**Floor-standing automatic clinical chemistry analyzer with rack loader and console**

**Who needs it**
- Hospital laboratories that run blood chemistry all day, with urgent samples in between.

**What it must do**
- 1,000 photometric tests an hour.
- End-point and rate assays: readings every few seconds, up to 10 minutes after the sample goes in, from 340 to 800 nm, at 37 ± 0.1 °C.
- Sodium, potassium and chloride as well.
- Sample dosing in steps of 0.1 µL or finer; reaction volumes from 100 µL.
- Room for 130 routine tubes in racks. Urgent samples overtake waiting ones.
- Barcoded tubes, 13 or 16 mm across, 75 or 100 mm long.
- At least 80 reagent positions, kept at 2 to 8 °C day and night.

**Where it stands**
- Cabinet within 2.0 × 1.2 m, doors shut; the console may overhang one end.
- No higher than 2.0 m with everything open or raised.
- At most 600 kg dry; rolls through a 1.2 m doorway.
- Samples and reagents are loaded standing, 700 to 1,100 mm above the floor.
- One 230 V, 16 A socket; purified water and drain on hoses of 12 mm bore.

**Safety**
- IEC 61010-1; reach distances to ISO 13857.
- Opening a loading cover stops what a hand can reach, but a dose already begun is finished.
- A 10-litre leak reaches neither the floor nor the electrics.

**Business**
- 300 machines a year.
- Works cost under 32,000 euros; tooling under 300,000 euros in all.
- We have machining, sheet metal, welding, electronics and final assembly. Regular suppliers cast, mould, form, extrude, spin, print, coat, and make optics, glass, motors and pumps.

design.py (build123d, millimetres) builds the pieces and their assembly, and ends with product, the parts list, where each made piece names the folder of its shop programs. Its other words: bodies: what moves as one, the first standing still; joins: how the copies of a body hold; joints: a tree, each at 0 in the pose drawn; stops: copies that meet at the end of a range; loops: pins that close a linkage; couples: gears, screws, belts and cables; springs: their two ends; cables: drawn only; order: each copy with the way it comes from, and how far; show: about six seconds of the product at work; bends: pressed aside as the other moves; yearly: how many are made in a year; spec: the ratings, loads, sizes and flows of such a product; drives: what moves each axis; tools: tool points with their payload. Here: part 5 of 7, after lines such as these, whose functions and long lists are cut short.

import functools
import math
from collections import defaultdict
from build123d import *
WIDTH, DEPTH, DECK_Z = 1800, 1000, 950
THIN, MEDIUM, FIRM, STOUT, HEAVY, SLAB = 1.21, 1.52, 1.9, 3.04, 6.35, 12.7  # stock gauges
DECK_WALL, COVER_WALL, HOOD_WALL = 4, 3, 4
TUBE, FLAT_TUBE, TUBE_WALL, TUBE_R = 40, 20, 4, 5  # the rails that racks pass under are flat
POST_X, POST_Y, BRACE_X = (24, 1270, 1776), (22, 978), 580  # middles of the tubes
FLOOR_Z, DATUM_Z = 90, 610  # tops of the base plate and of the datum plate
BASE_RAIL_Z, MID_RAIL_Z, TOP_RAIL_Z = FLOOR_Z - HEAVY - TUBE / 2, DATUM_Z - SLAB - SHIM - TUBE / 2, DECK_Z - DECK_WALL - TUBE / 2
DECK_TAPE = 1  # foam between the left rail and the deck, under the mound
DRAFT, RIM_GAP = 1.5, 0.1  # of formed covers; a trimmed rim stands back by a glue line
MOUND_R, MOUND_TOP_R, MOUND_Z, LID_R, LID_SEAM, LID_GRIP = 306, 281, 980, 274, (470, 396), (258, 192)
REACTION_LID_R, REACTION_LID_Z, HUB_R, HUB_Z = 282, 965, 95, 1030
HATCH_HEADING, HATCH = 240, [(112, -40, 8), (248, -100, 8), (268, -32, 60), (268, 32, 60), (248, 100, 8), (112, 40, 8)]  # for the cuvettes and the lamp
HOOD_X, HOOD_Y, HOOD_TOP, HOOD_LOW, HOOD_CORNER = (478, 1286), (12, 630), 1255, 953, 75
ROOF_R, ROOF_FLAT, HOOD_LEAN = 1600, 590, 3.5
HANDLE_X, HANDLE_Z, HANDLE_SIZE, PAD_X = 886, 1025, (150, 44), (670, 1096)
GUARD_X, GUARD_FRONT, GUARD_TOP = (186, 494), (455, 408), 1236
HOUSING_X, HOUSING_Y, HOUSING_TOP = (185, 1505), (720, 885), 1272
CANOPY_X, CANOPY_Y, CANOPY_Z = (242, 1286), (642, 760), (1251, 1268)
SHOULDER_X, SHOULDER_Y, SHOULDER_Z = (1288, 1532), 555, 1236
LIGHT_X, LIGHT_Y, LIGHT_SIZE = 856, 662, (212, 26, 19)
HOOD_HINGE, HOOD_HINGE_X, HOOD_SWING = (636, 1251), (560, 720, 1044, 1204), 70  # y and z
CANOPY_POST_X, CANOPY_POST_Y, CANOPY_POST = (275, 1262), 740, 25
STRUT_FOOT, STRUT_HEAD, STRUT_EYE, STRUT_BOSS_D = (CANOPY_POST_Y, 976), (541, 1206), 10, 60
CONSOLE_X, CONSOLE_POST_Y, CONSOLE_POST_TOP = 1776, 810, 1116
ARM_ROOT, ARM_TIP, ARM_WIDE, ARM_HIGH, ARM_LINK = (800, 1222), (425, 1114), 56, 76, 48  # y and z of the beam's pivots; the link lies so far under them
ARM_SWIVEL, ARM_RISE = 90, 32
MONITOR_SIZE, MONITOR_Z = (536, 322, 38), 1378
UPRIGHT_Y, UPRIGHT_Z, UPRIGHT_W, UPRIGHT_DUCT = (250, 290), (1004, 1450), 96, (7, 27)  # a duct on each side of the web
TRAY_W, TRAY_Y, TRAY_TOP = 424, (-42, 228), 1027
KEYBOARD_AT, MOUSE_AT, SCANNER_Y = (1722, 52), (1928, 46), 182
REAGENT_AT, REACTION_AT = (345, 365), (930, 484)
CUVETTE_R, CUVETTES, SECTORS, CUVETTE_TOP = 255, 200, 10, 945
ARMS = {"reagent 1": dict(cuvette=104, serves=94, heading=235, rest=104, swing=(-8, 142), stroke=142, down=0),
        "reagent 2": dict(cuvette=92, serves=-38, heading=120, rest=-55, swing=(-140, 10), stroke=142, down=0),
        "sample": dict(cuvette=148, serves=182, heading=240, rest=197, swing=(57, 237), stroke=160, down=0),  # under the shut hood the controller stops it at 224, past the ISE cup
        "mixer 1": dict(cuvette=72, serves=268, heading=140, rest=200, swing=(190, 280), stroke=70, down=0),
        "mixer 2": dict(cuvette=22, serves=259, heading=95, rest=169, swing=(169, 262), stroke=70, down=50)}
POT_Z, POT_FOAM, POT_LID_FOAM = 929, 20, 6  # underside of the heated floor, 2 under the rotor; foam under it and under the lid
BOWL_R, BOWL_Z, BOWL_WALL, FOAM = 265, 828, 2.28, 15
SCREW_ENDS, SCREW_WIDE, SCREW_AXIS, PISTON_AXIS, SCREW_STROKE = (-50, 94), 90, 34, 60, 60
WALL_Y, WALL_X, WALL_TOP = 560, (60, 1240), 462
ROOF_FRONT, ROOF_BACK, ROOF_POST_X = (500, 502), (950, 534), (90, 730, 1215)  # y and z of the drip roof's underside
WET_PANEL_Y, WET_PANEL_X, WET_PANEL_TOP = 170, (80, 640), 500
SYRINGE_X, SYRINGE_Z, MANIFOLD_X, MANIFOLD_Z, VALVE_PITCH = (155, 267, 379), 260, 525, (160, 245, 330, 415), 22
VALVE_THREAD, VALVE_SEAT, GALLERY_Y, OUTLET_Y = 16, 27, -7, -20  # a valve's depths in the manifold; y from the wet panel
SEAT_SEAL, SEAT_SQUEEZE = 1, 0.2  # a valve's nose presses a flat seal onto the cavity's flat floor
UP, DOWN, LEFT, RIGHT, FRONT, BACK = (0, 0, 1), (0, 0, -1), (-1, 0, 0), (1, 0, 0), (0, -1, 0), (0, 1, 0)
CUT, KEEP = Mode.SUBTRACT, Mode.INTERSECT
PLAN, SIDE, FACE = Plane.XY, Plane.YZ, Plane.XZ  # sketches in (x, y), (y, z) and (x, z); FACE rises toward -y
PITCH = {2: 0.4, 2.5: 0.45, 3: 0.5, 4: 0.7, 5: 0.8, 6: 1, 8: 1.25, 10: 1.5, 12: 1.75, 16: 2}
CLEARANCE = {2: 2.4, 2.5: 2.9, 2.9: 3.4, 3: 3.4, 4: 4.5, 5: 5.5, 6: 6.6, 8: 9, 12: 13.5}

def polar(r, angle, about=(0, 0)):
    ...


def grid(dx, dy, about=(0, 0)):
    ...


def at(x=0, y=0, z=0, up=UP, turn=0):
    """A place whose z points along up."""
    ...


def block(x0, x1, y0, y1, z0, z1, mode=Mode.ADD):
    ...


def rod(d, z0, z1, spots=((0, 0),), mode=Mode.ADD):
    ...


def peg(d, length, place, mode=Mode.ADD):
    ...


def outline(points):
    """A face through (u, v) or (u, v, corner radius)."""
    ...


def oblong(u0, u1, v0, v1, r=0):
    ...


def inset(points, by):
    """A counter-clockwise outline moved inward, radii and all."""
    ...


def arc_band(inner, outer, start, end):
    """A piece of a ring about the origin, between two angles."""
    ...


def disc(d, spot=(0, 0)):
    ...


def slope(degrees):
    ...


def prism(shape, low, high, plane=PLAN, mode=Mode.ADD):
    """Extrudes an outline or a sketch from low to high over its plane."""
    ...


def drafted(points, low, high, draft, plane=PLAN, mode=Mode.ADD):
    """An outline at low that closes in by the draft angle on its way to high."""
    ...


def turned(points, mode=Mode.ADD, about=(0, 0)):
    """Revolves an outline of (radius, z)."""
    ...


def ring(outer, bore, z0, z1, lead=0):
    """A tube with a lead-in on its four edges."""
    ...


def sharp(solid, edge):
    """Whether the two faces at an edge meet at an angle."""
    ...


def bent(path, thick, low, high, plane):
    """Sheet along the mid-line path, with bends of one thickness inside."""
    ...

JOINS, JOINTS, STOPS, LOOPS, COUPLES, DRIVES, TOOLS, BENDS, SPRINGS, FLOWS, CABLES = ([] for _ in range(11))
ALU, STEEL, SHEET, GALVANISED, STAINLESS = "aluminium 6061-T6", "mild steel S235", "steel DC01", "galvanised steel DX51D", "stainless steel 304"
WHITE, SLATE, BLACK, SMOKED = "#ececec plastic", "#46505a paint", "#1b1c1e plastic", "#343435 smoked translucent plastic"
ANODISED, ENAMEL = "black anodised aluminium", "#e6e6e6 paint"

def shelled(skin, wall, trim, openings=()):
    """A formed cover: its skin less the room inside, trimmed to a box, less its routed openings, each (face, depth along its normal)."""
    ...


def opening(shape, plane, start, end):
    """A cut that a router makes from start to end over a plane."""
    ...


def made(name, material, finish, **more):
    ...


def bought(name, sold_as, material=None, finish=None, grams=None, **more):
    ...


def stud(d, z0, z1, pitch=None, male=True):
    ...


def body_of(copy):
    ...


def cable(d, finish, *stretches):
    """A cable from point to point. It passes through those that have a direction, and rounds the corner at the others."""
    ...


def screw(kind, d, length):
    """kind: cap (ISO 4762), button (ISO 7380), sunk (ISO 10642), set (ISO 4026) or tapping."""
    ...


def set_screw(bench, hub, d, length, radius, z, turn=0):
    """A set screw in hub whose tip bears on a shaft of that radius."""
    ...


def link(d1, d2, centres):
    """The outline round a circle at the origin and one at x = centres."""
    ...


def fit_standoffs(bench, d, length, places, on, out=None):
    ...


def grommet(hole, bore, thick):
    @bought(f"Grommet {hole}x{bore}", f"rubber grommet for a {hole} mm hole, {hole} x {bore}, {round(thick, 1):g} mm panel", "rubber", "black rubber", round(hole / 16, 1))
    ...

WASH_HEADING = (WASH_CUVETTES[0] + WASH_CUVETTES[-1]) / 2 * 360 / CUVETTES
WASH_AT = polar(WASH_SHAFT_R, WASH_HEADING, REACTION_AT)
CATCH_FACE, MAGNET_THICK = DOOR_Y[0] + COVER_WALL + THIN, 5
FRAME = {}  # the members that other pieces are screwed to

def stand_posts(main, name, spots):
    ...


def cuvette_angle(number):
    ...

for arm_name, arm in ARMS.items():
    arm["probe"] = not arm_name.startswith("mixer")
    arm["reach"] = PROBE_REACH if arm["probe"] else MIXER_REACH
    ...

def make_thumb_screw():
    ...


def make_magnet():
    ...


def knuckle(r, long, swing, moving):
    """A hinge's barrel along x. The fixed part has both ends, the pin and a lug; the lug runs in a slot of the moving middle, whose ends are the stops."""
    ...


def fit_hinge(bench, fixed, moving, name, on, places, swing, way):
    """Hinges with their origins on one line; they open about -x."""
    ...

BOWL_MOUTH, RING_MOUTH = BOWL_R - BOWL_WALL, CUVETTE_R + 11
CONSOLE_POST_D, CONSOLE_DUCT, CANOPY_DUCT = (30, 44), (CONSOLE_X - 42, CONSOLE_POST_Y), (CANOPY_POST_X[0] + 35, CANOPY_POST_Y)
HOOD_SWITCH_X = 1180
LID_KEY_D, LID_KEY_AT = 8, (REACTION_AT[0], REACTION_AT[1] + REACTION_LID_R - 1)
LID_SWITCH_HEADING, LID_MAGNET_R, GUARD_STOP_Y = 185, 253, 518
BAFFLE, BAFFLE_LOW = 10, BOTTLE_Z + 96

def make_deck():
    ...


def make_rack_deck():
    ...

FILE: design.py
@made("Shaft collar", "PVC", WHITE)
def make_shaft_collar():
    """Sheds spills. It leaves its shaft 2 all round, for the formed deck's scatter and its growth with warmth."""
    with BuildPart() as piece:
        turned([(8, -3), (8.95, -3), (8.95, 0), (13, 0), (13, 2), (9.5, 8), (8, 8)])
    return piece.part


def lid_front(gap):
    """The corner of the reagent lid that lifts off, about the carousel's axis."""
    return outline([(-400, -400), (LID_SEAM[0] - REAGENT_AT[0] + gap, -400), (LID_SEAM[0] - REAGENT_AT[0] + gap, LID_SEAM[1] - REAGENT_AT[1] + gap, 30 + gap), (-400, LID_SEAM[1] - REAGENT_AT[1] + gap)])


def lid_plate(radius, low, high, gap, mode):
    with BuildPart() as piece:
        rod(2 * radius, low, high)
        prism(lid_front(gap), low, high, mode=mode)
        if mode == CUT:
            rod(12, low, high, [tuple(Vector(ARMS[name]["bottle at"]) - Vector(REAGENT_AT))[:2] for name in ("reagent 1", "reagent 2")], CUT)
    return piece.part


@made("Reagent lid", "ABS", WHITE)
def make_reagent_lid():
    return lid_plate(LID_R, MOUND_Z, MOUND_Z + DECK_WALL, -0.5, KEEP)


@made("Reagent cover", "ABS", WHITE)
def make_reagent_cover():
    return lid_plate(LID_R, MOUND_Z, MOUND_Z + DECK_WALL, 0.5, CUT)


@made("Lid foam", "foam", "white rubber")
def make_lid_foam():
    plate = lid_plate(BOWL_MOUTH - 1, MOUND_Z - FOAM, MOUND_Z, -0.5, KEEP)
    with BuildPart() as piece:
        add(plate)
        prism(Rot(0, 0, LID_SWITCH_HEADING) * outline(oblong(LID_MAGNET_R - 8, LID_MAGNET_R + 3.5, -11, 11, 1)), MOUND_Z - FOAM, MOUND_Z, mode=CUT)
    return piece.part


@made("Cover foam", "foam", "white rubber")
def make_cover_foam():
    plate, (x, y) = lid_plate(BOWL_MOUTH - 1, MOUND_Z - FOAM, MOUND_Z, 0.5, CUT), BAFFLE_AT
    with BuildPart() as piece:
        add(plate)
        block(-400, x + BAFFLE, -400, y + BAFFLE, MOUND_Z - FOAM, MOUND_Z, CUT)
    return piece.part


BAFFLE_AT = [seam - middle + 1 for seam, middle in zip(LID_SEAM, REAGENT_AT)]  # inside corner of the two baffles


def baffle(x0, x1, y0, y1):
    """Hangs under the fixed cover's edge, 4 over the bottles' necks, and keeps a hand in the open lid from the probes."""
    with BuildPart() as piece:
        block(x0, x1, y0, y1, BAFFLE_LOW, MOUND_Z)
    return piece.part


def to_wall(offset):
    """How far a baffle so far off the middle runs until it nears the bowl's wall."""
    return -math.floor(math.sqrt((BOWL_MOUTH - 1) ** 2 - (offset + BAFFLE) ** 2))


@made("Rear baffle", "ABS", WHITE)
def make_rear_baffle():
    x, y = BAFFLE_AT
    return baffle(to_wall(y), x + BAFFLE, y, y + BAFFLE)


@made("Side baffle", "ABS", WHITE)
def make_side_baffle():
    x, y = BAFFLE_AT
    return baffle(x, x + BAFFLE, to_wall(x), y)


GRIP_HALF, GRIP_SLOPE = 22, FACE * outline([(-38.5, 3, 5), (-8.5, 51, 5), (-52, 51, 5), (-52, 3, 5)])


@made("Lid grip", "ABS", WHITE)
def make_lid_grip():
    """Waisted for finger and thumb; its left end slopes down."""
    with BuildPart() as piece:
        half = [(GRIP_HALF, 0), (GRIP_HALF, 8, 2), (12, 14, 7), (20, 30, 3), (20, 38, 3)]
        prism(half + [(-y, *rest) for y, *rest in half[::-1]], -30, 30, SIDE)
        extrude(GRIP_SLOPE, amount=GRIP_HALF, both=True, mode=CUT)
    return piece.part


@bought("Lid switch", "potted reed switch 24 V 0.5 A, closes at 2 mT, self-adhesive, 20 x 6 x 6", "ABS", BLACK, 3)
def make_lid_switch():
    with BuildPart() as piece:
        block(-3, 3, -10, 10, -6, 0)
    return piece.part


@bought("Bar magnet", "neodymium block magnet N42 20 x 6 x 6, magnetised along its length", "neodymium magnet", "nickel", 5.4)
def make_bar_magnet():
    """Lies parallel to its reed, and side by side with it: 9 mT along the blades at the lid's 17.5 mm, 6 mT at the urgent flap's 21."""
    with BuildPart() as piece:
        block(-3, 3, -10, 10, -6, 0)
    return piece.part


@bought("Guard stop", "self-adhesive rubber buffer 11 x 18 x 20", "rubber", "black rubber", 5)
def make_guard_stop():
    """Steadies the guard's foot on the reagent cover."""
    with BuildPart() as piece:
        prism([(-11, 0), (0, 0), (0, 20, 2), (-7, 20, 3)], -9, 9, FACE)
    return piece.part


@made("Lid key", "PVC", WHITE)
def make_lid_key():
    """Stands in a notch of the reaction lid's skirt, so that the lid goes on only with its holes under the probes."""
    with BuildPart() as piece:
        rod(LID_KEY_D, -DECK_WALL, 12)
    return piece.part


def reaction_lid_skin(by, past):
    """The wash tubes go down through its raised hub."""
    rim = inset([(REACTION_LID_R + past * slope(4), DECK_Z - past), (REACTION_LID_R - (REACTION_LID_Z - DECK_Z) * slope(4), REACTION_LID_Z, 8), (HUB_R, REACTION_LID_Z, 4),
                 (HUB_R - (HUB_Z - REACTION_LID_Z) * slope(3), HUB_Z, 6), (-20, HUB_Z), (-20, DECK_Z - past)], by)[:4]
    with BuildPart() as body:
        turned([(0, rim[0][1]), *rim, (0, rim[-1][1])])
    return body.part


def in_lid(shape):
    return opening(shape, PLAN, REACTION_LID_Z, REACTION_LID_Z - COVER_WALL - 0.5)


REACTION_LID_OPENINGS = [opening(disc(40), PLAN, HUB_Z, HUB_Z - COVER_WALL - 0.5), *(in_lid(disc(10, polar(CUVETTE_R, cuvette_angle(arm["cuvette"])))) for arm in ARMS.values()),
                         in_lid(Rot(0, 0, WASH_HEADING) * outline(oblong(CUVETTE_R - 12, CUVETTE_R + 7, -36, 36, 5))), in_lid(Rot(0, 0, HATCH_HEADING) * outline(HATCH)),
                         opening(oblong(-LID_KEY_D / 2 - 0.2, LID_KEY_D / 2 + 0.2, REACTION_LID_R - 5.6, REACTION_LID_R + 6, 3.3), PLAN, REACTION_LID_Z, DECK_Z - 0.3)]


@made("Reaction lid", "ABS V0", WHITE)
def make_reaction_lid():
    return shelled(reaction_lid_skin, COVER_WALL, (-300, 300, -300, 300, DECK_Z, HUB_Z + 1), REACTION_LID_OPENINGS)


@made("Pot lid foam", "foam", "black rubber")
def make_pot_lid_foam():
    top = REACTION_LID_Z - COVER_WALL
    with BuildPart() as piece:
        ring(2 * RING_MOUTH + 10, 16, top - POT_LID_FOAM, top)
        for face, _ in REACTION_LID_OPENINGS[1:-1]:
            extrude(face, amount=COVER_WALL + POT_LID_FOAM, mode=CUT)
    return piece.part


@made("Lid hatch", "ABS", WHITE)
def make_lid_hatch():
    """Lifts out for changing the cuvette sectors and the lamp; x is the radius."""
    with BuildPart() as piece:
        prism(inset(HATCH, -4), REACTION_LID_Z, REACTION_LID_Z + COVER_WALL)
        prism(inset(HATCH, 1), REACTION_LID_Z - 5, REACTION_LID_Z)
    return piece.part


@bought("Lid stop", "FOOT 10x3", finish="white rubber")
def make_lid_stop():
    with BuildPart() as piece:
        turned([(0, -3), (4.2, -3), (5, 0), (0, 0)])
    return piece.part


@bought("Insert", f"INSERT M3x{DECK_WALL}", finish="brass")
def make_insert():
    with BuildPart() as piece:
        ring(4, 3, -DECK_WALL, 0)
    return piece.part


@bought("Deck tape", "self-adhesive foam tape 12 x 1, 880 long", "foam", "black rubber", 1)
def make_deck_tape():
    with BuildPart() as piece:
        block(-6, 6, -440, 440, -DECK_TAPE, 0)
    return piece.part


DECK_POSTS = [(760, 200), (530, 860)]


def decks(main):
    posts, sunk = stand_posts(main, "Deck post", DECK_POSTS), screw("sunk", 4, 10)
    (left, middle, right), (front, rear) = FRAME["top cross"], FRAME["top"]
    main.put(make_deck_tape, at(POST_X[0] - 6, DEPTH / 2, DECK_Z - DECK_WALL), glue=left)
    bench = main.aside("deck unit")
    deck = bench.put(make_deck)
    bench.put(make_lid_switch, at(*REAGENT_AT, turn=LID_SWITCH_HEADING) * at(BOWL_R + 5, 0, MOUND_Z - DECK_WALL), way=DOWN, glue=deck)
    main.fit(bench, UP, 320)
    rack_deck = main.put(make_rack_deck, travel=320)
    FRAME["decks"] = deck, rack_deck
    main.screws(sunk, [at(*spot, DECK_Z) for spot in DECK_POSTS], deck, posts)
    main.screws(sunk, [at(x, y, DECK_Z) for x, y in ((70, 978), (640, 978), (1261, 940), (1261, 600), (1261, 150), (620, 32))], deck, [rear, rear, middle, middle, middle, front])
    main.screws(sunk, [at(x, y, DECK_Z) for x, y in ((1279, 940), (1279, 600), (1279, 150), (1776, 940))], rack_deck, [middle, middle, middle, right])
    main.many(make_shaft_collar, [at(*spot, DECK_Z) for spot in (*(arm["at"] for arm in ARMS.values()), WASH_AT)], travel=200, glue=deck)
    main.many(make_lid_stop, [at(*polar(REACTION_LID_R - COVER_WALL - 5.6, 50 + 120 * k, REACTION_AT), DECK_Z, DOWN) for k in range(3)], glue=deck)
    main.hole(deck, at(*LID_KEY_AT, DECK_Z), LID_KEY_D + 0.1, DECK_WALL)
    main.put(make_lid_key, at(*LID_KEY_AT, DECK_Z), glue=deck)
    bench = main.aside("reaction lid unit", at(*REACTION_AT))
    lid = bench.put(make_reaction_lid, rests=deck)
    bench.put(make_pot_lid_foam, way=DOWN, glue=lid)
    main.fit(bench, UP, 80)
    bench, knob = main.aside("hatch unit", at(*REACTION_AT, turn=HATCH_HEADING)), at(190, 0, REACTION_LID_Z + COVER_WALL)
    bench.hole(bench.put(make_lid_hatch, rests=lid), knob, 4, 8, PITCH[4])
    bench.put(make_thumb_screw, knob, travel=12)
    main.fit(bench, UP, 40)

    spots = [polar(LID_R - 4.5, angle, REAGENT_AT) for angle in (-40, 60, 160)]
    for spot in spots:
        main.hole(deck, at(*spot, MOUND_Z), 4, DECK_WALL)
    main.many(make_insert, [at(*spot, MOUND_Z) for spot in spots], press=deck)

    bench = main.aside("reagent cover unit", at(*REAGENT_AT))
    cover = bench.put(make_reagent_cover)
    for make in (make_rear_baffle, make_side_baffle, make_cover_foam):
        bench.put(make, way=DOWN, glue=cover)
    bench.put(make_guard_stop, at(GUARD_X[0] + 2 - REAGENT_AT[0], GUARD_STOP_Y - REAGENT_AT[1], MOUND_Z + DECK_WALL), glue=cover)
    main.fit(bench, UP, 50)
    for spot in spots:
        main.hole(cover, at(*spot, MOUND_Z + DECK_WALL), CLEARANCE[3], DECK_WALL, head=screw("sunk", 3, 8).size[2])
    main.many(screw("sunk", 3, 8), [at(*spot, MOUND_Z + DECK_WALL) for spot in spots], travel=12)
    bench = main.aside("reagent lid unit", at(*REAGENT_AT))
    lid = bench.put(make_reagent_lid, body="reagent lid")
    bench.put(make_lid_foam, body="reagent lid", way=DOWN, glue=lid)
    bench.put(make_bar_magnet, Rot(0, 0, LID_SWITCH_HEADING) * at(LID_MAGNET_R, 0, MOUND_Z), "reagent lid", DOWN, glue=lid)
    bench.shifted(at(*REAGENT_AT).inverse()).put(make_lid_grip, at(*LID_GRIP, MOUND_Z + DECK_WALL, turn=-26), "reagent lid", glue=lid)
    main.fit(bench, UP, 40)
    main.joint("reagent lid", "slide", "frame", (*LID_GRIP, MOUND_Z), UP, (0, 60), loose=True)


# ---------------------------------------------------------------- canopy, rear housing, guard and hood

def leaning(plan, low, high, by, past):
    """Walls that lean in like the hood's, from their plan at low."""
    drafted(inset(plan, by / math.cos(math.radians(HOOD_LEAN)) - past * slope(HOOD_LEAN)), low - past, high, HOOD_LEAN)


def hood_skin(by, past):
    """The left wall ends in a flange against the guard."""
    (left, right), (front, back), flange = HOOD_X, HOOD_Y, GUARD_FRONT[1] - 6
    centre, radius = (ROOF_FLAT, HOOD_TOP - ROOF_R), ROOF_R - by
    arch = [polar(radius, angle, centre) for angle in (90, 101, 112)]
    with BuildPart() as body:
        leaning([(left, front, HOOD_CORNER), (right, front, HOOD_CORNER), (right, back + 60), (left - 40, back + 60), (left - 40, flange), (left, flange, 4)], HOOD_LOW, HOOD_TOP + 5, by, past)
        with BuildSketch(SIDE, mode=Mode.PRIVATE) as roof:
            with BuildLine():
                ThreePointArc(*arch)
                Polyline(arch[2], (arch[2][0], HOOD_LOW - 50), (back + past + 12, HOOD_LOW - 50), (back + past, HOOD_TOP - by), arch[0])
            make_face()
        extrude(roof.sketch, amount=WIDTH, mode=KEEP)
        fillet(body.edges().filter_by(lambda edge: edge.bounding_box().min.Z > HOOD_LOW + 100 and edge.bounding_box().min.Y < back and edge.bounding_box().max.X > left and sharp(body.part, edge)), 10 - by)
    return body.part


def oval(wide, high):
    return oblong(-wide / 2, wide / 2, -high / 2, high / 2, high / 2 - 0.01)


HANDLE_Y = HOOD_Y[0] + (HANDLE_Z - HOOD_LOW) * slope(HOOD_LEAN)
LID_CLEAR = MOUND_Z + DECK_WALL + 2
HOOD_OPENINGS = [opening(Pos(HANDLE_X, HANDLE_Z) * outline(oval(*HANDLE_SIZE)), FACE, 3 - HANDLE_Y, -HANDLE_Y - HOOD_WALL - 3)]
HOOD_NOTCH = [(80, HOOD_LOW - 2), (110, LID_CLEAR), (GUARD_FRONT[1] + 10, LID_CLEAR)]  # the left wall rides over the mound


@made("Hood", "acrylic", SMOKED)
def make_hood():
    notch = opening([*HOOD_NOTCH, (HOOD_NOTCH[-1][0], HOOD_NOTCH[0][1])], SIDE, HOOD_X[0] - 1, HOOD_X[0] + 12)
    return shelled(hood_skin, HOOD_WALL, (HOOD_X[0], WIDTH, 0, HOOD_Y[1], HOOD_LOW, HOOD_TOP + 1), [*HOOD_OPENINGS, notch])


@made("Hood handle", "acrylic", SMOKED)
def make_hood_handle():
    """A rim with a pocket for the fingers."""
    wide, high = HANDLE_SIZE
    with BuildPart() as piece:
        prism(oval(wide + 14, high + 14), 0, 8)
        prism(oval(wide - 1, high - 1), -16, 0)
        prism(oval(wide - 7, high - 7), -13, 8, mode=CUT)
    return piece.part


def guard_skin(by, past):
    """Stands on the reagent cover; a step in its roof closes the gap under the canopy."""
    (left, right), back = GUARD_X, HOUSING_Y[0] + 60
    front = lambda x: GUARD_FRONT[0] + (GUARD_FRONT[1] - GUARD_FRONT[0]) * (x - left) / (right - left)
    with BuildPart() as body:
        leaning([(left, front(left), 60), (right + 90, front(right + 90), 40), (right + 90, back + 30, 40), (left, back + 30, 40)], DECK_Z, GUARD_TOP - by, by, past)
        fillet(body.edges().group_by(Axis.Z)[-1], 14 - by)
        drafted(inset(oblong(CANOPY_X[0], right + 22, CANOPY_Y[0] - 2, back - 38, 14), by), GUARD_TOP - by - 1, CANOPY_Z[0] - by, HOOD_LEAN)
        fillet(body.edges().group_by(Axis.Z)[-1], 8 - by)
        fillet(body.edges().filter_by(lambda edge: abs(edge.center().Z - GUARD_TOP + by) < 0.001 and sharp(body.part, edge)), 4 + by)
    return body.part


GUARD_OPENINGS = [opening([(GUARD_X[0] - 5, 634, 5), (GUARD_X[0] - 5, GUARD_FRONT[0] - 5, 65), (GUARD_X[1] + 8, GUARD_FRONT[1] - 7, 5), (GUARD_X[1] + 8, GUARD_FRONT[1] + 11, 5), (GUARD_X[0] + 13, GUARD_FRONT[0] + 10, 47), (GUARD_X[0] + 13, 634, 5)],
                          PLAN, DECK_Z, MOUND_Z + DECK_WALL + 0.5)]


@made("Guard", "acrylic", SMOKED)
def make_guard():
    return shelled(guard_skin, HOOD_WALL, (0, GUARD_X[1], 0, HOUSING_Y[0] - DECK_WALL, DECK_Z + 0.5, HOOD_TOP), GUARD_OPENINGS)


def onward(a, b, past):
    """The point so far past b on the line from a."""
    return tuple(Vector(b) + (Vector(b) - Vector(a[:2])).normalized() * past)[:2]


def tub(profile, ends, leans, rim, way, by):
    """A cover that is drawn along y from its rim: a side profile between two leaning ends."""
    prism(inset(profile, by), ends[0] - 20, ends[1] + 20, SIDE)
    for x, side, lean in zip(ends, (-1, 1), leans):
        normal = Vector(side, way * slope(DRAFT), slope(lean)).normalized()
        split(bisect_by=Plane(Vector(x, rim, DECK_Z) - normal * by, z_dir=normal), keep=Keep.BOTTOM)


def housing_skin(by, past):
    front, back = HOUSING_Y
    corner = back - 14, HOUSING_TOP - 2.4, 45
    with BuildPart() as body:
        tub([(front - past, DECK_Z - past), onward(corner, (back, DECK_Z), past), corner, onward(corner, (front, HOUSING_TOP + 0.8), past)], HOUSING_X, (2.5, 2.5), front, 1, by)
        fillet(body.edges().filter_by(lambda edge: edge.bounding_box().max.Y > front and edge.bounding_box().max.Z > DECK_Z and sharp(body.part, edge)), 10 - by)
    return body.part


def shoulder_skin(by, past):
    rim, corner = HOUSING_Y[0] - DECK_WALL, (SHOULDER_Y + 16, SHOULDER_Z - 3.5, 50)
    with BuildPart() as body:
        tub([onward(corner, (SHOULDER_Y, DECK_Z), past), (rim + past, DECK_Z - past), onward(corner, (rim, SHOULDER_Z + 1), past), corner], SHOULDER_X, (0, 3), rim, -1, by)
        fillet(body.edges().filter_by(lambda edge: edge.bounding_box().min.Y < rim and edge.bounding_box().max.Z > DECK_Z and sharp(body.part, edge)), 22 - by)
    return body.part


@made("Rear housing", "ABS V0", WHITE)
def make_rear_housing():
    return shelled(housing_skin, DECK_WALL, (0, WIDTH, HOUSING_Y[0], DEPTH, DECK_Z, HOUSING_TOP + 1))


@made("Shoulder", "ABS V0", WHITE)
def make_shoulder():
    return shelled(shoulder_skin, COVER_WALL, (0, WIDTH, 0, HOUSING_Y[0] - DECK_WALL, DECK_Z, HOUSING_TOP))


def shoulder_cap_skin(by, past):
    """Runs the canopy's line on over the shoulder."""
    rim, ends, corner = HOUSING_Y[0] - DECK_WALL, (SHOULDER_X[0], HOUSING_X[1]), (CANOPY_Y[0] + 4, HOUSING_TOP - 1.5, 12)
    with BuildPart() as body:
        tub([onward(corner, (CANOPY_Y[0] + 2, SHOULDER_Z), past), (rim + past, SHOULDER_Z - past), onward(corner, (rim, HOUSING_TOP + 0.5), past), corner], ends, (0, 2.5), rim, -1, by)
        fillet(body.edges().filter_by(lambda edge: edge.bounding_box().min.Y < rim and edge.bounding_box().max.Z > SHOULDER_Z and sharp(body.part, edge)), 10 - by)
    return body.part


@made("Shoulder cap", "ABS V0", WHITE)
def make_shoulder_cap():
    return shelled(shoulder_cap_skin, COVER_WALL, (0, WIDTH, 0, HOUSING_Y[0] - DECK_WALL, SHOULDER_Z + 1.5, HOUSING_TOP + 2))


def cheek(points):
    with BuildPart() as piece:
        prism(points, -HOUSING_Y[0], DECK_WALL - HOUSING_Y[0], FACE)
    return piece.part


HOUSING_LEAN = (HOUSING_TOP - DECK_Z) * slope(2.5)


@made("Left cheek", "ABS V0", WHITE)
def make_left_cheek():
    return cheek([(HOUSING_X[0], DECK_Z), (CANOPY_X[0] - 1, DECK_Z), (CANOPY_X[0] - 1, HOUSING_TOP), (HOUSING_X[0] + HOUSING_LEAN, HOUSING_TOP, 10)])


@made("Right cheek", "ABS V0", WHITE)
def make_right_cheek():
    step = HOUSING_X[1] - (SHOULDER_Z - DECK_Z) * slope(2.5)
    return cheek([(CANOPY_X[1] + 1, DECK_Z), (SHOULDER_X[1], DECK_Z), (SHOULDER_X[1] - (SHOULDER_Z - DECK_Z) * slope(3), SHOULDER_Z + 1, 22), (step, SHOULDER_Z + 1),
                  (HOUSING_X[1] - HOUSING_LEAN, HOUSING_TOP, 10), (CANOPY_X[1] + 1, HOUSING_TOP)])


@made("Canopy", "aluminium 6063-T6", ENAMEL)
def make_canopy():
    """Its nose covers the hinge gap; the open hood lies against it."""
    (front, back), (low, top), lean = CANOPY_Y, CANOPY_Z, slope(90 - HOOD_SWING)
    nose = lambda z: HOOD_HINGE[0] + (HOOD_TOP - HOOD_HINGE[1]) / math.sin(math.radians(HOOD_SWING)) - (z - HOOD_HINGE[1]) * lean
    with BuildPart() as piece:
        prism([(front, low), (back, low, 3), (back, top, 3), (nose(top), top, 1), (nose(low + 7), low + 7, 1), (front, low + 6, 1)], *CANOPY_X, SIDE)
    return piece.part


@made("Short canopy post", STEEL, ENAMEL)
def make_short_canopy_post():
    with BuildPart() as piece:
        block(-CANOPY_POST / 2, CANOPY_POST / 2, -CANOPY_POST / 2, CANOPY_POST / 2, DECK_Z - DECK_WALL, CANOPY_Z[0])
    return piece.part


LIGHT_ROOM = oblong(-85, 85, -6.5, 6.5, 5)

@made("Light bar", "acrylic", "#3fc4b8 plastic")
def make_light_bar():
    long, wide, high = LIGHT_SIZE
    with BuildPart() as piece:
        prism([(-wide / 2, 0), (wide / 2, 0), (wide / 2 - 5, high), (5 - wide / 2, high)], -long / 2, long / 2, SIDE)
        prism([(-long / 2, 0), (long / 2, 0), (long / 2 - high * slope(15), high), (high * slope(15) - long / 2, high)], -wide, wide, FACE, KEEP)
        prism(LIGHT_ROOM, 0, 6, mode=CUT)
    return piece.part


@bought("Light strip", "self-adhesive LED strip 24 V 2 W, 150 x 10", "FR4", "white plastic", 3)
def make_light_strip():
    with BuildPart() as piece:
        block(-75, 75, -5, 5, 0, 0.6)
        with GridLocations(16, 1, 9, 1), Locations((0, 0, 1.3)):
            Box(5, 5, 1.4)
    return piece.part


HOOD_HINGE_NAME = "friction hinge 60 wide, 4 N m, stops at 0 and 70 degrees"


@bought("Hood hinge frame leaf", HOOD_HINGE_NAME, "stainless steel", "black steel", 70)
def make_hood_hinge_frame_leaf():
    with BuildPart() as piece:
        block(-30, 30, 7, 36, -4, 0)
        for way in (-1, 1):
            block(way * 15, way * 30, 3, 7, -4, 0)
        knuckle(5, 60, HOOD_SWING, False)
    return piece.part


@bought("Hood hinge hood leaf", HOOD_HINGE_NAME, "stainless steel", "black steel", 80)
def make_hood_hinge_hood_leaf():
    with BuildPart() as piece:
        block(-30, 30, -42, -7, -HEAVY - 4, -HEAVY)
        block(-14.95, 14.95, -8, -3, -HEAVY - 4, 0)
        knuckle(5, 60, HOOD_SWING, True)
    return piece.part


@made("Hinge rail", ALU, ANODISED)
def make_hinge_rail():
    """Bonded under the roof with an elastic adhesive."""
    with BuildPart() as piece:
        prism(oblong(HOOD_HINGE_X[0] - 40, HOOD_HINGE_X[-1] + 40, HOOD_HINGE[0] - 42, HOOD_HINGE[0] - 10, 3), HOOD_HINGE[1] - HEAVY, HOOD_HINGE[1])
    return piece.part


STRUT_LENGTH = math.dist(STRUT_FOOT, STRUT_HEAD)
STRUT_FACE = CANOPY_POST_X[1] - CANOPY_POST / 2
STRUT_OPEN = math.dist(STRUT_FOOT, tuple(Vector(HOOD_HINGE) + (Vector(STRUT_HEAD) - Vector(HOOD_HINGE)).rotate(Axis.Z, -HOOD_SWING))[:2])
GAS_SPRING, STRUT_PISTON = "gas spring 15 x 6 with eyes, stroke 100, 140 N", STRUT_LENGTH - 64


def strut_eye(z):
    peg(15, STRUT_EYE - 0.2, at(0.1 - STRUT_EYE / 2, 0, z, RIGHT))
    peg(8.1, STRUT_EYE, at(-STRUT_EYE / 2, 0, z, RIGHT), CUT)


@bought("Gas spring rod", GAS_SPRING, "steel", "chrome", 40)
def make_gas_spring_rod():
    with BuildPart() as piece:
        rod(6, 6, STRUT_PISTON)
        rod(12, STRUT_PISTON, STRUT_PISTON + 10)
        strut_eye(0)
    return piece.part


@bought("Gas spring tube", GAS_SPRING, "steel", "black paint", 110)
def make_gas_spring_tube():
    with BuildPart() as piece:
        rod(15, STRUT_LENGTH - 186, STRUT_LENGTH - 32)
        rod(6.1, STRUT_LENGTH - 186, STRUT_LENGTH - 41, mode=CUT)
        rod(12.1, STRUT_PISTON + STRUT_LENGTH - STRUT_OPEN, STRUT_LENGTH - 41, mode=CUT)
        rod(8, STRUT_LENGTH - 32, STRUT_LENGTH - 5)
        strut_eye(STRUT_LENGTH)
    return piece.part


@bought("Shoulder screw", "shoulder screw ISO 7379, 8 x 10, M6", "alloy steel", "black steel", 11, threads=stud(6, 0, -11))
def make_shoulder_screw():
    with BuildPart() as piece:
        turned([(0, -11), (3, -11), (3, 0), (4, 0), (4, STRUT_EYE), (6.5, STRUT_EYE), (6.5, STRUT_EYE + 5.5), (0, STRUT_EYE + 5.5)])
        prism([polar(2.3, 60 * k) for k in range(6)], STRUT_EYE + 2.5, STRUT_EYE + 5.5, mode=CUT)
    return piece.part


STRUT_BOSS = HOOD_X[1] - (STRUT_HEAD[1] - HOOD_LOW) * slope(HOOD_LEAN) - HOOD_WALL / math.cos(math.radians(HOOD_LEAN)) - STRUT_FACE


@made("Strut boss", "acrylic", "clear")
def make_strut_boss():
    """Along x; its far end is cut to the lean of the hood's wall."""
    with BuildPart() as piece:
        peg(STRUT_BOSS_D, STRUT_BOSS + 5, at(up=RIGHT))
        split(bisect_by=Plane((STRUT_BOSS, 0, 0), z_dir=(1, 0, slope(HOOD_LEAN))), keep=Keep.BOTTOM)
    return piece.part


@bought("Hood pad", "FOOT 20x3", finish="white rubber")
def make_hood_pad():
    with BuildPart() as piece:
        rod(20, -3, 0)
    return piece.part


@bought("Hood switch", "reed switch 24 V 0.5 A, self-adhesive, 28 x 14 x 6", "ABS", BLACK, 6)
def make_hood_switch():
    with BuildPart() as piece:
        block(-14, 14, -7, 7, 0, 6)
    return piece.part


def superstructure(main):
    deck = FRAME["decks"][0]
    (long,) = stand_posts(main, "Long canopy post", [(CANOPY_POST_X[0], CANOPY_POST_Y)])
    short = FRAME["canopy post"]
    bench = main.aside("canopy unit")
    canopy = bench.put(make_canopy)
    light = at(LIGHT_X, LIGHT_Y, CANOPY_Z[1])
    bench.hole(canopy, light * at(-80), 5, CANOPY_Z[1] - CANOPY_Z[0])
    bench.put(make_light_strip, light, glue=canopy)
    bench.put(make_light_bar, light, glue=canopy)
    bench.screws(screw("button", 4, 10), [at(x, 680, CANOPY_Z[0] - HOOD_WALL, DOWN) for x in (290, 450)], bench.put(make_guard, way=DOWN), canopy)
    pairs = fit_hinge(bench, make_hood_hinge_frame_leaf, make_hood_hinge_hood_leaf, "hood", "frame", [at(x, *HOOD_HINGE) for x in HOOD_HINGE_X], HOOD_SWING, DOWN)
    for x, (leaf, _) in zip(HOOD_HINGE_X, pairs):
        bench.screws(screw("button", 5, 12), [at(x + dx, HOOD_HINGE[0] + 24, CANOPY_Z[0] - 4, DOWN) for dx in (-20, 20)], leaf, canopy)
    main.fit(bench, UP, 320)
    main.screws(screw("sunk", 6, 30), [at(x, CANOPY_POST_Y, CANOPY_Z[1]) for x in CANOPY_POST_X], canopy, [long, short])

    main.many(make_hood_pad, [at(x, HOOD_Y[0] + 4, HOOD_LOW) for x in PAD_X], glue=deck)
    bench = main.aside("hood unit")
    hood = bench.put(make_hood, body="hood")
    strip = bench.put(make_hinge_rail, body="hood", way=DOWN, glue=hood)
    front_wall = lambda x, z: Pos(x, HOOD_Y[0] + (z - HOOD_LOW) * slope(HOOD_LEAN), z) * Rot(90 - HOOD_LEAN, 0, 0)
    bench.put(make_hood_handle, front_wall(HANDLE_X, HANDLE_Z), "hood", (0, *polar(1, 180 - HOOD_LEAN)), glue=hood)
    bench.put(make_magnet, front_wall(HOOD_SWITCH_X, HOOD_LOW + 12) * Pos(0, 0, -HOOD_WALL - MAGNET_THICK), "hood", BACK, glue=hood)
    boss = bench.put(make_strut_boss, at(STRUT_FACE, *STRUT_HEAD), "hood", LEFT, glue=hood)
    main.put(make_hood_switch, at(HOOD_SWITCH_X, HOOD_Y[0] + 20, DECK_Z), glue=deck)
    main.fit(bench, [(0, -30, 30), (0, -200, 300)])
    STOPS.append({"joint": "hood", "at": HOOD_SWING, "between": [hood, canopy]})
    for x, (_, leaf) in zip(HOOD_HINGE_X, pairs):
        main.screws(screw("button", 4, 10), [at(x + dx, HOOD_HINGE[0] - 28, HOOD_HINGE[1] - HEAVY - 4, DOWN) for dx in (-20, 20)], leaf, strip)
    along = Vector(0, *STRUT_HEAD) - Vector(0, *STRUT_FOOT)
    main.joint("strut", "hinge", "frame", (STRUT_FACE, *STRUT_FOOT), RIGHT)
    main.joint("strut tube", "slide", "strut", (STRUT_FACE - STRUT_EYE / 2, *STRUT_HEAD), tuple(along.normalized()), (0, round(STRUT_OPEN - STRUT_LENGTH, 1)))
    LOOPS.append({"between": ["strut tube", "hood"], "at": (STRUT_FACE, *STRUT_HEAD), "axis": RIGHT})
    main.unit([(make_gas_spring_rod, "strut"), (make_gas_spring_tube, "strut tube")], Location(Plane((STRUT_FACE - STRUT_EYE / 2, *STRUT_FOOT), x_dir=RIGHT, z_dir=along)), [(-40, 0, 0), (0, 500, 0)])
    for spot, nut in ((STRUT_FOOT, short), (STRUT_HEAD, boss)):
        main.hole(nut, at(STRUT_FACE, *spot, LEFT), 6, 15, PITCH[6])
        main.put(make_shoulder_screw, at(STRUT_FACE, *spot, LEFT), body_of(nut), [(-24, 0, 0), (0, 500, 0)])

    bench = main.aside("rear housing unit")
    housing = bench.put(make_rear_housing)
    bench.put(make_left_cheek, way=FRONT, glue=housing)
    plate = bench.put(make_right_cheek, way=FRONT, glue=housing)
    bench.put(make_shoulder, way=FRONT, glue=plate)
    bench.put(make_shoulder_cap, glue=plate)
    main.fit(bench, UP, 340)
    main.screws(screw("sunk", 4, 10), [at(x, CANOPY_Y[1] - 8, HOUSING_TOP) for x in (320, 764, 1208)], housing, canopy)


# ---------------------------------------------------------------- console; x from the post's axis

CONSOLE_ARM = "gas-spring parallel arm for 8 to 14 kg, reach 385, with friction swivel"
ARM_SPAN = math.dist(ARM_ROOT, ARM_TIP)
ARM_DIP = math.degrees(math.atan2(ARM_ROOT[1] - ARM_TIP[1], ARM_ROOT[0] - ARM_TIP[0]))
ARM_FORK, SOCKET_HIGH, SOCKET_DEEP = ARM_WIDE / 2 - 7, 14, 60  # half of the room between the beam's cheeks; the socket goes so far down over the post
ARM_PLATE_Z = (ARM_TIP[1] - 52, ARM_TIP[1] + 32)


@made("Console post", STEEL, ENAMEL)
def make_console_post():
    """Welded to the frame, so that the deck bears none of the arm's moment."""
    with BuildPart() as piece:
        rod(CONSOLE_POST_D[0], DECK_Z - DECK_WALL, CONSOLE_POST_TOP, [(0, CONSOLE_POST_Y)])
    return piece.part


@made("Post sleeve", "aluminium 6063-T6", ENAMEL)
def make_post_sleeve():
    with BuildPart() as piece:
        ring(CONSOLE_POST_D[1], CONSOLE_POST_D[0] + 1, DECK_Z, CONSOLE_POST_TOP - SOCKET_DEEP - 0.5)
    return piece.part


@bought("Arm socket", CONSOLE_ARM, "aluminium A380", ENAMEL, 270)
def make_arm_socket():
    """Its sleeve takes the console's moment into the post: 150 N m press it with 6 MPa."""
    top, low, bore, sleeve = CONSOLE_POST_TOP + SOCKET_HIGH, CONSOLE_POST_TOP - SOCKET_DEEP, CONSOLE_POST_D[0] / 2 + 0.15, CONSOLE_POST_D[1] / 2
    with BuildPart() as piece:
        turned([(0, CONSOLE_POST_TOP), (bore, CONSOLE_POST_TOP), (bore, low + 1), (bore + 1, low), (sleeve, low), (sleeve, CONSOLE_POST_TOP), (ARM_WIDE / 2, CONSOLE_POST_TOP), (ARM_WIDE / 2, top),
                (10, top), (10, top + 18), (13, top + 18), (13, top + 24), (0, top + 24)], about=(0, CONSOLE_POST_Y))
        prism(Pos(0, CONSOLE_POST_Y) * arc_band(9, 20, -20, 20), top, top + 6)
    return piece.part


@bought("Arm root", CONSOLE_ARM, "aluminium A380", ENAMEL, 620)
def make_arm_root():
    """Turns on the socket; a lug on its upper pin limits the rise."""
    (y, z), low = ARM_ROOT, CONSOLE_POST_TOP + SOCKET_HIGH
    with BuildPart() as piece:
        rod(ARM_WIDE, low + 0.05, low + 27, [(0, CONSOLE_POST_Y)])
        prism([(y - 18, low + 20), (y + 36, low + 20), (y + 36, z + 24, 22), (y - 18, z + 24, 22)], 0.05 - ARM_FORK, ARM_FORK - 0.05, SIDE)
        turned([(0, low), (10.05, low), (10.05, low + 17.95), (13.05, low + 17.95), (13.05, low + 24.05), (0, low + 24.05)], CUT, (0, CONSOLE_POST_Y))
        prism(Pos(0, CONSOLE_POST_Y) * arc_band(9, 20.1, -20 - ARM_SWIVEL / 2, 20 + ARM_SWIVEL / 2), low, low + 6.1, mode=CUT)
        block(-8, 8, y - 40, y + 9, z - ARM_LINK - 9.5, z - ARM_LINK + 18, CUT)
        peg(8, 16, at(-8, y, z - ARM_LINK, RIGHT))
        peg(16, ARM_WIDE - 4, at(2 - ARM_WIDE / 2, y, z, RIGHT))
        prism(Pos(y, z) * arc_band(7, 15, 0, 40), 3 - ARM_WIDE / 2, ARM_WIDE / 2 - 3, SIDE)
    return piece.part


def along_arm(shape, drop=0):
    """An outline whose x runs from the arm's tip to its root."""
    return Pos(ARM_TIP[0], ARM_TIP[1] - drop) * Rot(0, 0, ARM_DIP) * (outline(shape) if isinstance(shape, list) else shape)


@bought("Arm beam", CONSOLE_ARM, "aluminium A380", ENAMEL, 1500)
def make_arm_beam():
    """A channel, open below, with the gas spring inside."""
    with BuildPart() as piece:
        prism(along_arm(link(ARM_HIGH, ARM_HIGH, ARM_SPAN)), -ARM_WIDE / 2, ARM_WIDE / 2, SIDE)
        fillet(piece.edges().filter_by(lambda edge: edge.bounding_box().size.X < 0.01), 5)
        prism(along_arm([(-50, -50), (ARM_SPAN + 50, -50), (ARM_SPAN + 50, 50), (ARM_SPAN - 36, 50), (ARM_SPAN - 36, ARM_HIGH / 2 - 5), (30, ARM_HIGH / 2 - 5), (30, 50), (-50, 50)]), -ARM_FORK, ARM_FORK, SIDE, CUT)
        prism(along_arm(oblong(60, ARM_SPAN - 70, 4, ARM_HIGH / 2 - 4)), -11, 11, SIDE)
        for spot in (ARM_ROOT, ARM_TIP):
            peg(16.1, ARM_WIDE - 3.8, at(1.9 - ARM_WIDE / 2, *spot, RIGHT), CUT)
        for way in (-1, 1):  # the seams between the top cover and the cheeks, which hide the pins
            prism(along_arm(oblong(29, ARM_SPAN - 35, ARM_HIGH / 2 - 1, ARM_HIGH / 2 + 1)), way * (ARM_FORK - 1), way * ARM_FORK, SIDE, CUT)
            peg(8, 1, at(way * (ARM_WIDE / 2 - 0.8), *ARM_ROOT, (way, 0, 0)), CUT)  # the plug over the root's pin
        prism(Pos(*ARM_ROOT) * arc_band(7, 15.1, 0, 40 + ARM_RISE), 2.9 - ARM_WIDE / 2, ARM_WIDE / 2 - 2.9, SIDE, CUT)
    return piece.part


@bought("Arm link", CONSOLE_ARM, "steel", "dark grey paint", 420)
def make_arm_link():
    with BuildPart() as piece:
        prism(along_arm(link(15, 15, ARM_SPAN), ARM_LINK), -7.95, 7.95, SIDE)
        prism(along_arm(oblong(40, ARM_SPAN - 50, -2, 4), ARM_LINK), 1 - ARM_FORK, ARM_FORK - 1, SIDE)
        for y, z in (ARM_ROOT, ARM_TIP):
            peg(8.1, ARM_WIDE, at(-ARM_WIDE / 2, y, z - ARM_LINK, RIGHT), CUT)
    return piece.part


@bought("Arm head", CONSOLE_ARM, "aluminium A380", ENAMEL, 700)
def make_arm_head():
    (y, z), back = ARM_TIP, UPRIGHT_Y[1]
    with BuildPart() as piece:
        prism([(back + 60, z - ARM_LINK - 10, 8), (y + 16, z - ARM_LINK - 10, 10), (y + 16, z + 18, 16), (y - 34, z + 18), (y - 44, z + 2), (back + 60, z + 2)], 0.05 - ARM_FORK, ARM_FORK - 0.05, SIDE)
        rod(ARM_WIDE - 6, ARM_PLATE_Z[0], ARM_PLATE_Z[1], [(0, back + 50)])
        block(-ARM_FORK, ARM_FORK, back, back + 50, z - 10, ARM_PLATE_Z[1])
        block(-42, 42, back, back + 14, *ARM_PLATE_Z)
        turned(oblong(ARM_WIDE / 2 - 4, ARM_WIDE / 2 + 2, z + 3, z + 4), CUT, (0, back + 50))  # the seam under the knuckle's cap
        block(-8, 8, y - 9, y + 40, z - ARM_LINK - 20, z - ARM_LINK + 16, CUT)
        peg(8, 16, at(-8, y, z - ARM_LINK, RIGHT))
        peg(16, ARM_WIDE - 4, at(2 - ARM_WIDE / 2, y, z, RIGHT))
    return piece.part


@made("Upright", "aluminium 6063-T6", ENAMEL)
def make_upright():
    with BuildPart() as piece:
        prism(oblong(-UPRIGHT_W / 2, UPRIGHT_W / 2, *UPRIGHT_Y, 8), *UPRIGHT_Z)
        for way in (-1, 1):
            prism(oblong(*sorted(way * x for x in UPRIGHT_DUCT), UPRIGHT_Y[0] + 4, UPRIGHT_Y[1] - 4, 4), *UPRIGHT_Z, mode=CUT)
    return piece.part


@made("Tray carrier", "aluminium 5052-H32", "#a9abad paint")
def make_tray_carrier():
    half, neck, waist = TRAY_W / 2 - 45, UPRIGHT_W / 2, TRAY_Y[1] - 20
    with BuildPart() as piece:
        prism([(-half, TRAY_Y[0] + 14, 12), (half, TRAY_Y[0] + 14, 12), (half, waist, 12), (neck, waist, 12), (neck, UPRIGHT_Y[1], 8), (-neck, UPRIGHT_Y[1], 8), (-neck, waist, 12), (-half, waist, 12)], UPRIGHT_Z[0] - HEAVY, UPRIGHT_Z[0])
    return piece.part


def tray_skin(by, past):
    with BuildPart() as body:
        drafted(inset(oblong(-TRAY_W / 2, TRAY_W / 2, *TRAY_Y, 14), by - past * slope(DRAFT)), UPRIGHT_Z[0] - past, TRAY_TOP - by, DRAFT)
        fillet(body.edges().group_by(Axis.Z)[-1], 4 - by)
    return body.part


@made("Tray", "ABS V0", WHITE)
def make_tray():
    return shelled(tray_skin, COVER_WALL, (-TRAY_W, TRAY_W, -100, DEPTH, UPRIGHT_Z[0], TRAY_TOP + 1))


@made("Monitor plate", "aluminium 5052-H32", ENAMEL)
def make_monitor_plate():
    with BuildPart() as piece:
        prism(oblong(-60, 60, -60, 60, 10), -HEAVY, 0)  # VESA 100
    return piece.part


@bought("Monitor", "21.5 inch touch monitor 24 V 25 W, VESA 100", "ABS and glass", BLACK, 4300)
def make_monitor():
    """Origin in the middle of its back, z toward the user."""
    wide, high, deep = MONITOR_SIZE
    with BuildPart() as piece:
        prism(oblong(-wide / 2, wide / 2, -high / 2, high / 2, 6), deep - 20, deep)
        fillet(piece.edges().group_by(Axis.Z)[-1], 2)
        drafted(oblong(30 - wide / 2, wide / 2 - 30, 30 - high / 2, high / 2 - 30, 40), deep - 20, 0, 45)
        block(12 - wide / 2, wide / 2 - 12, 14 - high / 2, high / 2 - 12, deep - 2, deep, CUT)
        peg(8, 10, at(CORD_X, -high / 2, deep - 11, BACK), CUT)
    return piece.part


@bought("Screen", "21.5 inch touch monitor 24 V 25 W, VESA 100", "glass", "#cfdde6 plastic", 380)
def make_screen():
    wide, high, deep = MONITOR_SIZE
    with BuildPart() as piece:
        block(13.5 - wide / 2, wide / 2 - 13.5, 15.5 - high / 2, high / 2 - 13.5, deep - 2, deep - 1)
    return piece.part


CORD_X, CORD_TURNS, CORD_PITCH, CORD_BOW = 222, 19, 4.6, 220


def on_cord(k):
    """The middle of the coiled cord so many turns under the monitor, in the monitor's frame."""
    return Pos(CORD_X - CORD_BOW, -MONITOR_SIZE[1] / 2, MONITOR_SIZE[2] - 11) * Rot(0, 0, -math.degrees(k * CORD_PITCH / CORD_BOW)) * at(CORD_BOW, 0, 0, FRONT)


@bought("Coiled cord", "coiled USB cord with plug", "PVC", "black rubber", 26)
def make_coiled_cord():
    with BuildPart() as piece:
        peg(8, 11, on_cord(0) * Pos(0, 0, -10))
        for k in range(CORD_TURNS):  # the turns as rings
            peg(16, CORD_PITCH - 1.2, on_cord(k + 0.1))
            peg(11, CORD_PITCH - 2, on_cord(k + 0.65))
    return piece.part


@bought("Keyboard", "compact wireless keyboard, 78 keys", "ABS", BLACK, 380)
def make_keyboard():
    with BuildPart() as piece:
        prism([(-62, 0), (62, 0), (62, 14, 3), (-62, 8, 3)], -152, 152, SIDE)
        keys = Plane((0, 0, 11), x_dir=RIGHT, z_dir=(0, -6, 124))
        with BuildSketch(keys):
            with Locations((0, 9.5)), GridLocations(19.5, 19, 15, 5):
                Rectangle(16.5, 16)
            with Locations(*[(19.5 * k, -47.5) for k in (-7, -6, -5, -4, 3, 4, 5, 6, 7)]):
                Rectangle(16.5, 16)
            with Locations((-9.75, -47.5)):
                Rectangle(114, 16)
        extrude(amount=5, taper=12)
    return piece.part


@bought("Mouse", "wireless optical mouse", "ABS", BLACK, 80)
def make_mouse():
    with BuildPart() as piece:
        for z, y, wide, long in ((0, 0, 31, 54), (9, 0, 34, 57), (20, -3, 31, 49), (29, -8, 21, 32), (33, -11, 7, 11)):
            with BuildSketch(Plane((0, y, z))):
                Ellipse(wide, long)
        loft()
        with BuildSketch(PLAN.offset(10)):  # the seam between the shell and the base
            Rectangle(80, 130)
            Ellipse(32.5, 55, mode=CUT)
        extrude(amount=1, mode=CUT)
        block(-0.4, 0.4, 8, 60, 17, 40, CUT)  # between the buttons
        peg(18, 6, at(-3, 30, 19, RIGHT))
    return piece.part


SCANNER_NOSE, SCANNER_TILT = (-158, TRAY_TOP + 34), 48  # x and z of the window's middle; it looks down and to the left
SCANNER_PLACE = Pos(SCANNER_NOSE[0], SCANNER_Y, SCANNER_NOSE[1]) * Rot(0, 90 - SCANNER_TILT, 0)
SCANNER_WINDOW = (42, 62, 14)


@bought("Hand scanner", "hand barcode scanner, USB 5 V", "ABS", "#2c2d30 plastic", 170)
def make_hand_scanner():
    """Origin in its window, z back through the head, x down the handle."""
    deep, wide, round_off = SCANNER_WINDOW
    with BuildPart() as piece:
        prism(oblong(-deep / 2, deep / 2, -wide / 2, wide / 2, round_off), 0, 22)
        for z, x, a, b, r in ((22, 0, deep, wide, round_off), (50, -1, 50, 68, 19), (78, 1, 47, 60, 21), (96, 5, 32, 42, 14), (102, 7, 14, 22, 6)):
            with BuildSketch(Plane((x, 0, z))):
                RectangleRounded(a, b, r)
        loft()
        for x, z, a, b in ((10, 74, 17, 19), (50, 80, 17, 17), (95, 92, 17, 16), (128, 100, 10, 11)):
            with BuildSketch(Plane((x, 0, z), x_dir=BACK, z_dir=RIGHT)):
                Ellipse(a, b)
        loft()
        prism([(20, 54, 3), (42, 58, 5), (42, 70), (20, 70)], -7, 7, FACE)  # the trigger
        bumper = [(29, 30), (35, 50, 30), (31, 82, 30), (18, 101, 10)]
        prism(bumper + [(-y, *rest) for y, *rest in bumper[::-1]], 10, 14, SIDE)  # the rib where the head's two shells meet
        for way in (-1, 1):  # a groove along each cheek
            prism([(way * y, z) for y, z in ((31.5, 50), (40, 50), (40, 86), (25, 86), (28, 76))], -2, 2, SIDE, CUT)
        peg(6, 6, at(-21, 0, 76, LEFT), CUT)  # the good-read light
    return piece.part


@made("Scanner holder", "PA12", WHITE)
def make_scanner_holder():
    """A cup for the scanner's nose, on a foot whose lip reaches down over the tray's edge."""
    deep, wide, round_off = SCANNER_WINDOW
    mouth, cup = oblong(-deep / 2, deep / 2, -wide / 2, wide / 2, round_off), Plane(SCANNER_PLACE)
    edge = -TRAY_W / 2 - 0.3
    with BuildPart() as piece:
        prism(inset(mouth, -3.3), -3, 20, cup)
        prism([(edge - 14, UPRIGHT_Z[0] - 5, 2), (edge, UPRIGHT_Z[0] - 5), (edge, TRAY_TOP), (SCANNER_NOSE[0] + 18, TRAY_TOP), (SCANNER_NOSE[0] + 18, TRAY_TOP + 20), (SCANNER_NOSE[0] - 16, TRAY_TOP + 48),
               (edge, TRAY_TOP + 12, 6), (edge - 14, TRAY_TOP + 6, 4)], -SCANNER_Y - 20, 20 - SCANNER_Y, FACE)
        prism(inset(mouth, -0.3), 0, 40, cup, CUT)
    return piece.part


def console(main):
    here, top = main.shifted(at(CONSOLE_X)), CONSOLE_POST_TOP
    here.put(make_post_sleeve, at(0, CONSOLE_POST_Y), travel=180, rests=FRAME["decks"][1])
    socket, root, beam, _, head = here.unit([(make_arm_socket, "frame"), (make_arm_root, "console swivel"), (make_arm_beam, "console lift"), (make_arm_link, "console link"), (make_arm_head, "console head")], travel=SOCKET_DEEP + 10)
    for z in (top - 12, top - SOCKET_DEEP + 12):
        set_screw(here.shifted(at(0, CONSOLE_POST_Y)), socket, 8, 8, CONSOLE_POST_D[0] / 2, z, 90)
    here.joint("console swivel", "hinge", "frame", (0, CONSOLE_POST_Y, top + SOCKET_HIGH), UP, (-ARM_SWIVEL / 2, ARM_SWIVEL / 2), holds_by=[socket, root], after={"console lift": ARM_RISE})
    here.joint("console lift", "hinge", "console swivel", (0, *ARM_ROOT), LEFT, (0, ARM_RISE), holds_by=[root, beam])
    here.joint("console head", "hinge", "console lift", (0, *ARM_TIP), LEFT)
    here.joint("console link", "hinge", "console swivel", (0, ARM_ROOT[0], ARM_ROOT[1] - ARM_LINK), LEFT)
    LOOPS.append({"between": ["console link", "console head"], "at": here.point(0, ARM_TIP[0], ARM_TIP[1] - ARM_LINK), "axis": LEFT})
    STOPS.extend([*({"joint": "console swivel", "at": way * ARM_SWIVEL / 2, "between": [root, socket]} for way in (-1, 1)), *({"joint": "console lift", "at": end, "between": [beam, root]} for end in (0, ARM_RISE))])

    body, bench = "console head", here.aside("console unit")
    upright = bench.put(make_upright, body=body)
    for way in (-1, 1):
        inlet = at(way * sum(UPRIGHT_DUCT) / 2, UPRIGHT_Y[1], UPRIGHT_Z[0] + 36, BACK)
        bench.hole(upright, inlet, 12, 6)
        bench.put(grommet(12, 8, 4), inlet, body, BACK, 10, press=upright)
    carrier = bench.put(make_tray_carrier, body=body, way=DOWN)
    bench.screws(screw("button", 6, 20), [at(way * (UPRIGHT_W / 2 - 7), sum(UPRIGHT_Y) / 2, UPRIGHT_Z[0] - HEAVY, DOWN) for way in (-1, 1)], carrier, upright)
    spots = grid(220, 90, (-50, KEYBOARD_AT[1]))
    pillars = fit_standoffs(bench, 4, TRAY_TOP - COVER_WALL - UPRIGHT_Z[0], [at(*spot, UPRIGHT_Z[0]) for spot in spots], carrier)
    tray = bench.put(make_tray, body=body)
    bench.screws(screw("sunk", 4, 10), [at(*spot, TRAY_TOP) for spot in spots], tray, pillars)
    holder = bench.put(make_scanner_holder, body=body, glue=tray)
    here.fit(bench, FRONT, 100)
    here.screws(screw("cap", 6, 25), [at(x, UPRIGHT_Y[1] + 14, ARM_PLATE_Z[0] + dz, BACK) for x in (-34, 34) for dz in (10, 72)], head, upright)

    back = at(0, UPRIGHT_Y[0] - 30 - HEAVY, MONITOR_Z, FRONT)
    screen = here.aside("monitor unit", back)
    monitor, _ = screen.unit([(make_monitor, body), (make_screen, body)])
    plate = screen.put(make_monitor_plate, body=body, way=DOWN)
    screen.screws(screw("button", 4, 12), [at(*spot, -HEAVY, DOWN) for spot in grid(100, 100)], plate, monitor)
    pillars = fit_standoffs(screen, 6, 30, [at(0, y, -HEAVY, DOWN) for y in (-40, 40)], plate)
    screen.put(make_coiled_cord, body=body, way=FRONT, travel=14, press=monitor)
    here.fit(screen, FRONT, 60)
    here.screws(screw("cap", 6, 50), [at(0, UPRIGHT_Y[1], MONITOR_Z + dz, BACK) for dz in (-40, 40)], upright, pillars)
    main.put(make_keyboard, at(*KEYBOARD_AT, TRAY_TOP), body, rests=tray)
    main.put(make_mouse, at(*MOUSE_AT, TRAY_TOP, turn=25), body, rests=tray)
    here.put(make_hand_scanner, SCANNER_PLACE, body, (*polar(1, SCANNER_TILT)[:1], 0, polar(1, SCANNER_TILT)[1]), 30, rests=holder)
    tail, coil = (SCANNER_PLACE * Pos(128, 0, 100)).position, (back * on_cord(CORD_TURNS + 0.3)).position
    cable(3.5, "black rubber", here.through(body, (*coil, (-0.4, 0, -1)), (coil.X - 14, coil.Y, TRAY_TOP + 36), (coil.X - 50, SCANNER_Y + 14, TRAY_TOP + 3, LEFT), (tail.X + 44, SCANNER_Y, TRAY_TOP + 3, LEFT), (*tail, (-1, 0, 0.7))))


# ---------------------------------------------------------------- lower compartment: wet side in front, electrics behind the splash wall

def upright_sheet(face, foot, top, x0, x1, floor=FLOOR_Z):
    """A wall with its face at that y, a foot so long, and a stiffening flange over it."""
    y = face + STOUT / 2
    bent([(y + foot, floor + STOUT / 2), (y, floor + STOUT / 2), (y, top - STOUT / 2), (y + math.copysign(24, foot), top - STOUT / 2)], STOUT, x0, x1, SIDE)


@made("Splash wall", GALVANISED, "zinc steel")
def make_splash_wall():
    with BuildPart() as piece:
        upright_sheet(WALL_Y - STOUT, -46, WALL_TOP, *WALL_X)
    return piece.part


@made("Drip roof", STAINLESS, "stainless steel")
def make_drip_roof():
    """What leaks from the tubes above it runs forward, over the splash wall, and drips into the floor tray."""
    (front, low), (back, high), top = ROOF_FRONT, ROOF_BACK, MID_RAIL_Z - TUBE / 2 - THIN / 2
    low, high = low + THIN / 2, high + THIN / 2
    with BuildPart() as piece:
        bent([(front - 8, low - 8), (front, low), (WALL_Y, low), (back, high), (back, top), (POST_Y[1] + 12, top)], THIN, *WALL_X, SIDE)
    return piece.part


SYRINGES = {f"{name} syringe": Location(Plane((x, WET_PANEL_Y - STOUT, SYRINGE_Z), x_dir=UP, z_dir=FRONT)) for name, x in zip(("reagent 2", "reagent 1", "sample"), SYRINGE_X)}
MANIFOLD_SIZE, VALVE_X, SLOT_RISE = (96, 42, 40), [VALVE_PITCH * (k - 1.5) for k in range(4)], 44

LEAD_HOLES = [(x + dx, SYRINGE_Z + dz) for x in SYRINGE_X for dx, dz in ((0, -88), (-54, SCREW_STROKE + 4))] + [(SYRINGE_X[2] + 75, SYRINGE_Z + SCREW_ENDS[1] + 48)]


@made("Wet panel", STAINLESS, "stainless steel")
def make_wet_panel():
    """With windows for the leads and tubes."""
    with BuildPart() as piece:
        upright_sheet(WET_PANEL_Y, 46, WET_PANEL_TOP, *WET_PANEL_X, TRAY_FLOOR_Z)
        for x, z in LEAD_HOLES:
            peg(16, STOUT, at(x, WET_PANEL_Y, z, BACK), CUT)
        for x in SYRINGE_X:
            prism(oblong(x - 36, x + 20, SYRINGE_Z + 200, SYRINGE_Z + 222, 6), -WET_PANEL_Y, -WET_PANEL_Y - STOUT, FACE, CUT)
        for z in MANIFOLD_Z:
            prism(oblong(MANIFOLD_X - 56, MANIFOLD_X + 92, z + SLOT_RISE - 12, z + SLOT_RISE + 8, 6), -WET_PANEL_Y, -WET_PANEL_Y - STOUT, FACE, CUT)
    return piece.part


@made("Manifold", "acrylic", "clear")
def make_manifold():
    long, deep, high = MANIFOLD_SIZE
    with BuildPart() as piece:
        block(-long / 2, long / 2, -deep, 0, -high / 2, high / 2)
    return piece.part


@bought("Valve", "two-way cartridge solenoid valve M8 with face seal, PEEK, 24 V 2.4 W", "steel and PEEK", "nickel", 48, threads=stud(8, 0, -VALVE_THREAD))
def make_valve():
    """The way from its nose to the ports in its stem's side, and the poppet between, stay undrawn."""
    nose = VALVE_SEAT - SEAT_SEAL + SEAT_SQUEEZE
    with BuildPart() as piece:
        turned([(0, -nose), (2.5, -nose), (2.5, -VALVE_THREAD), (4, -VALVE_THREAD), (4, 0), (8, 0), (8, 6), (10, 6), (10, 38), (0, 38)])
        block(-4, 4, -3, 3, 38, 44)
    return piece.part
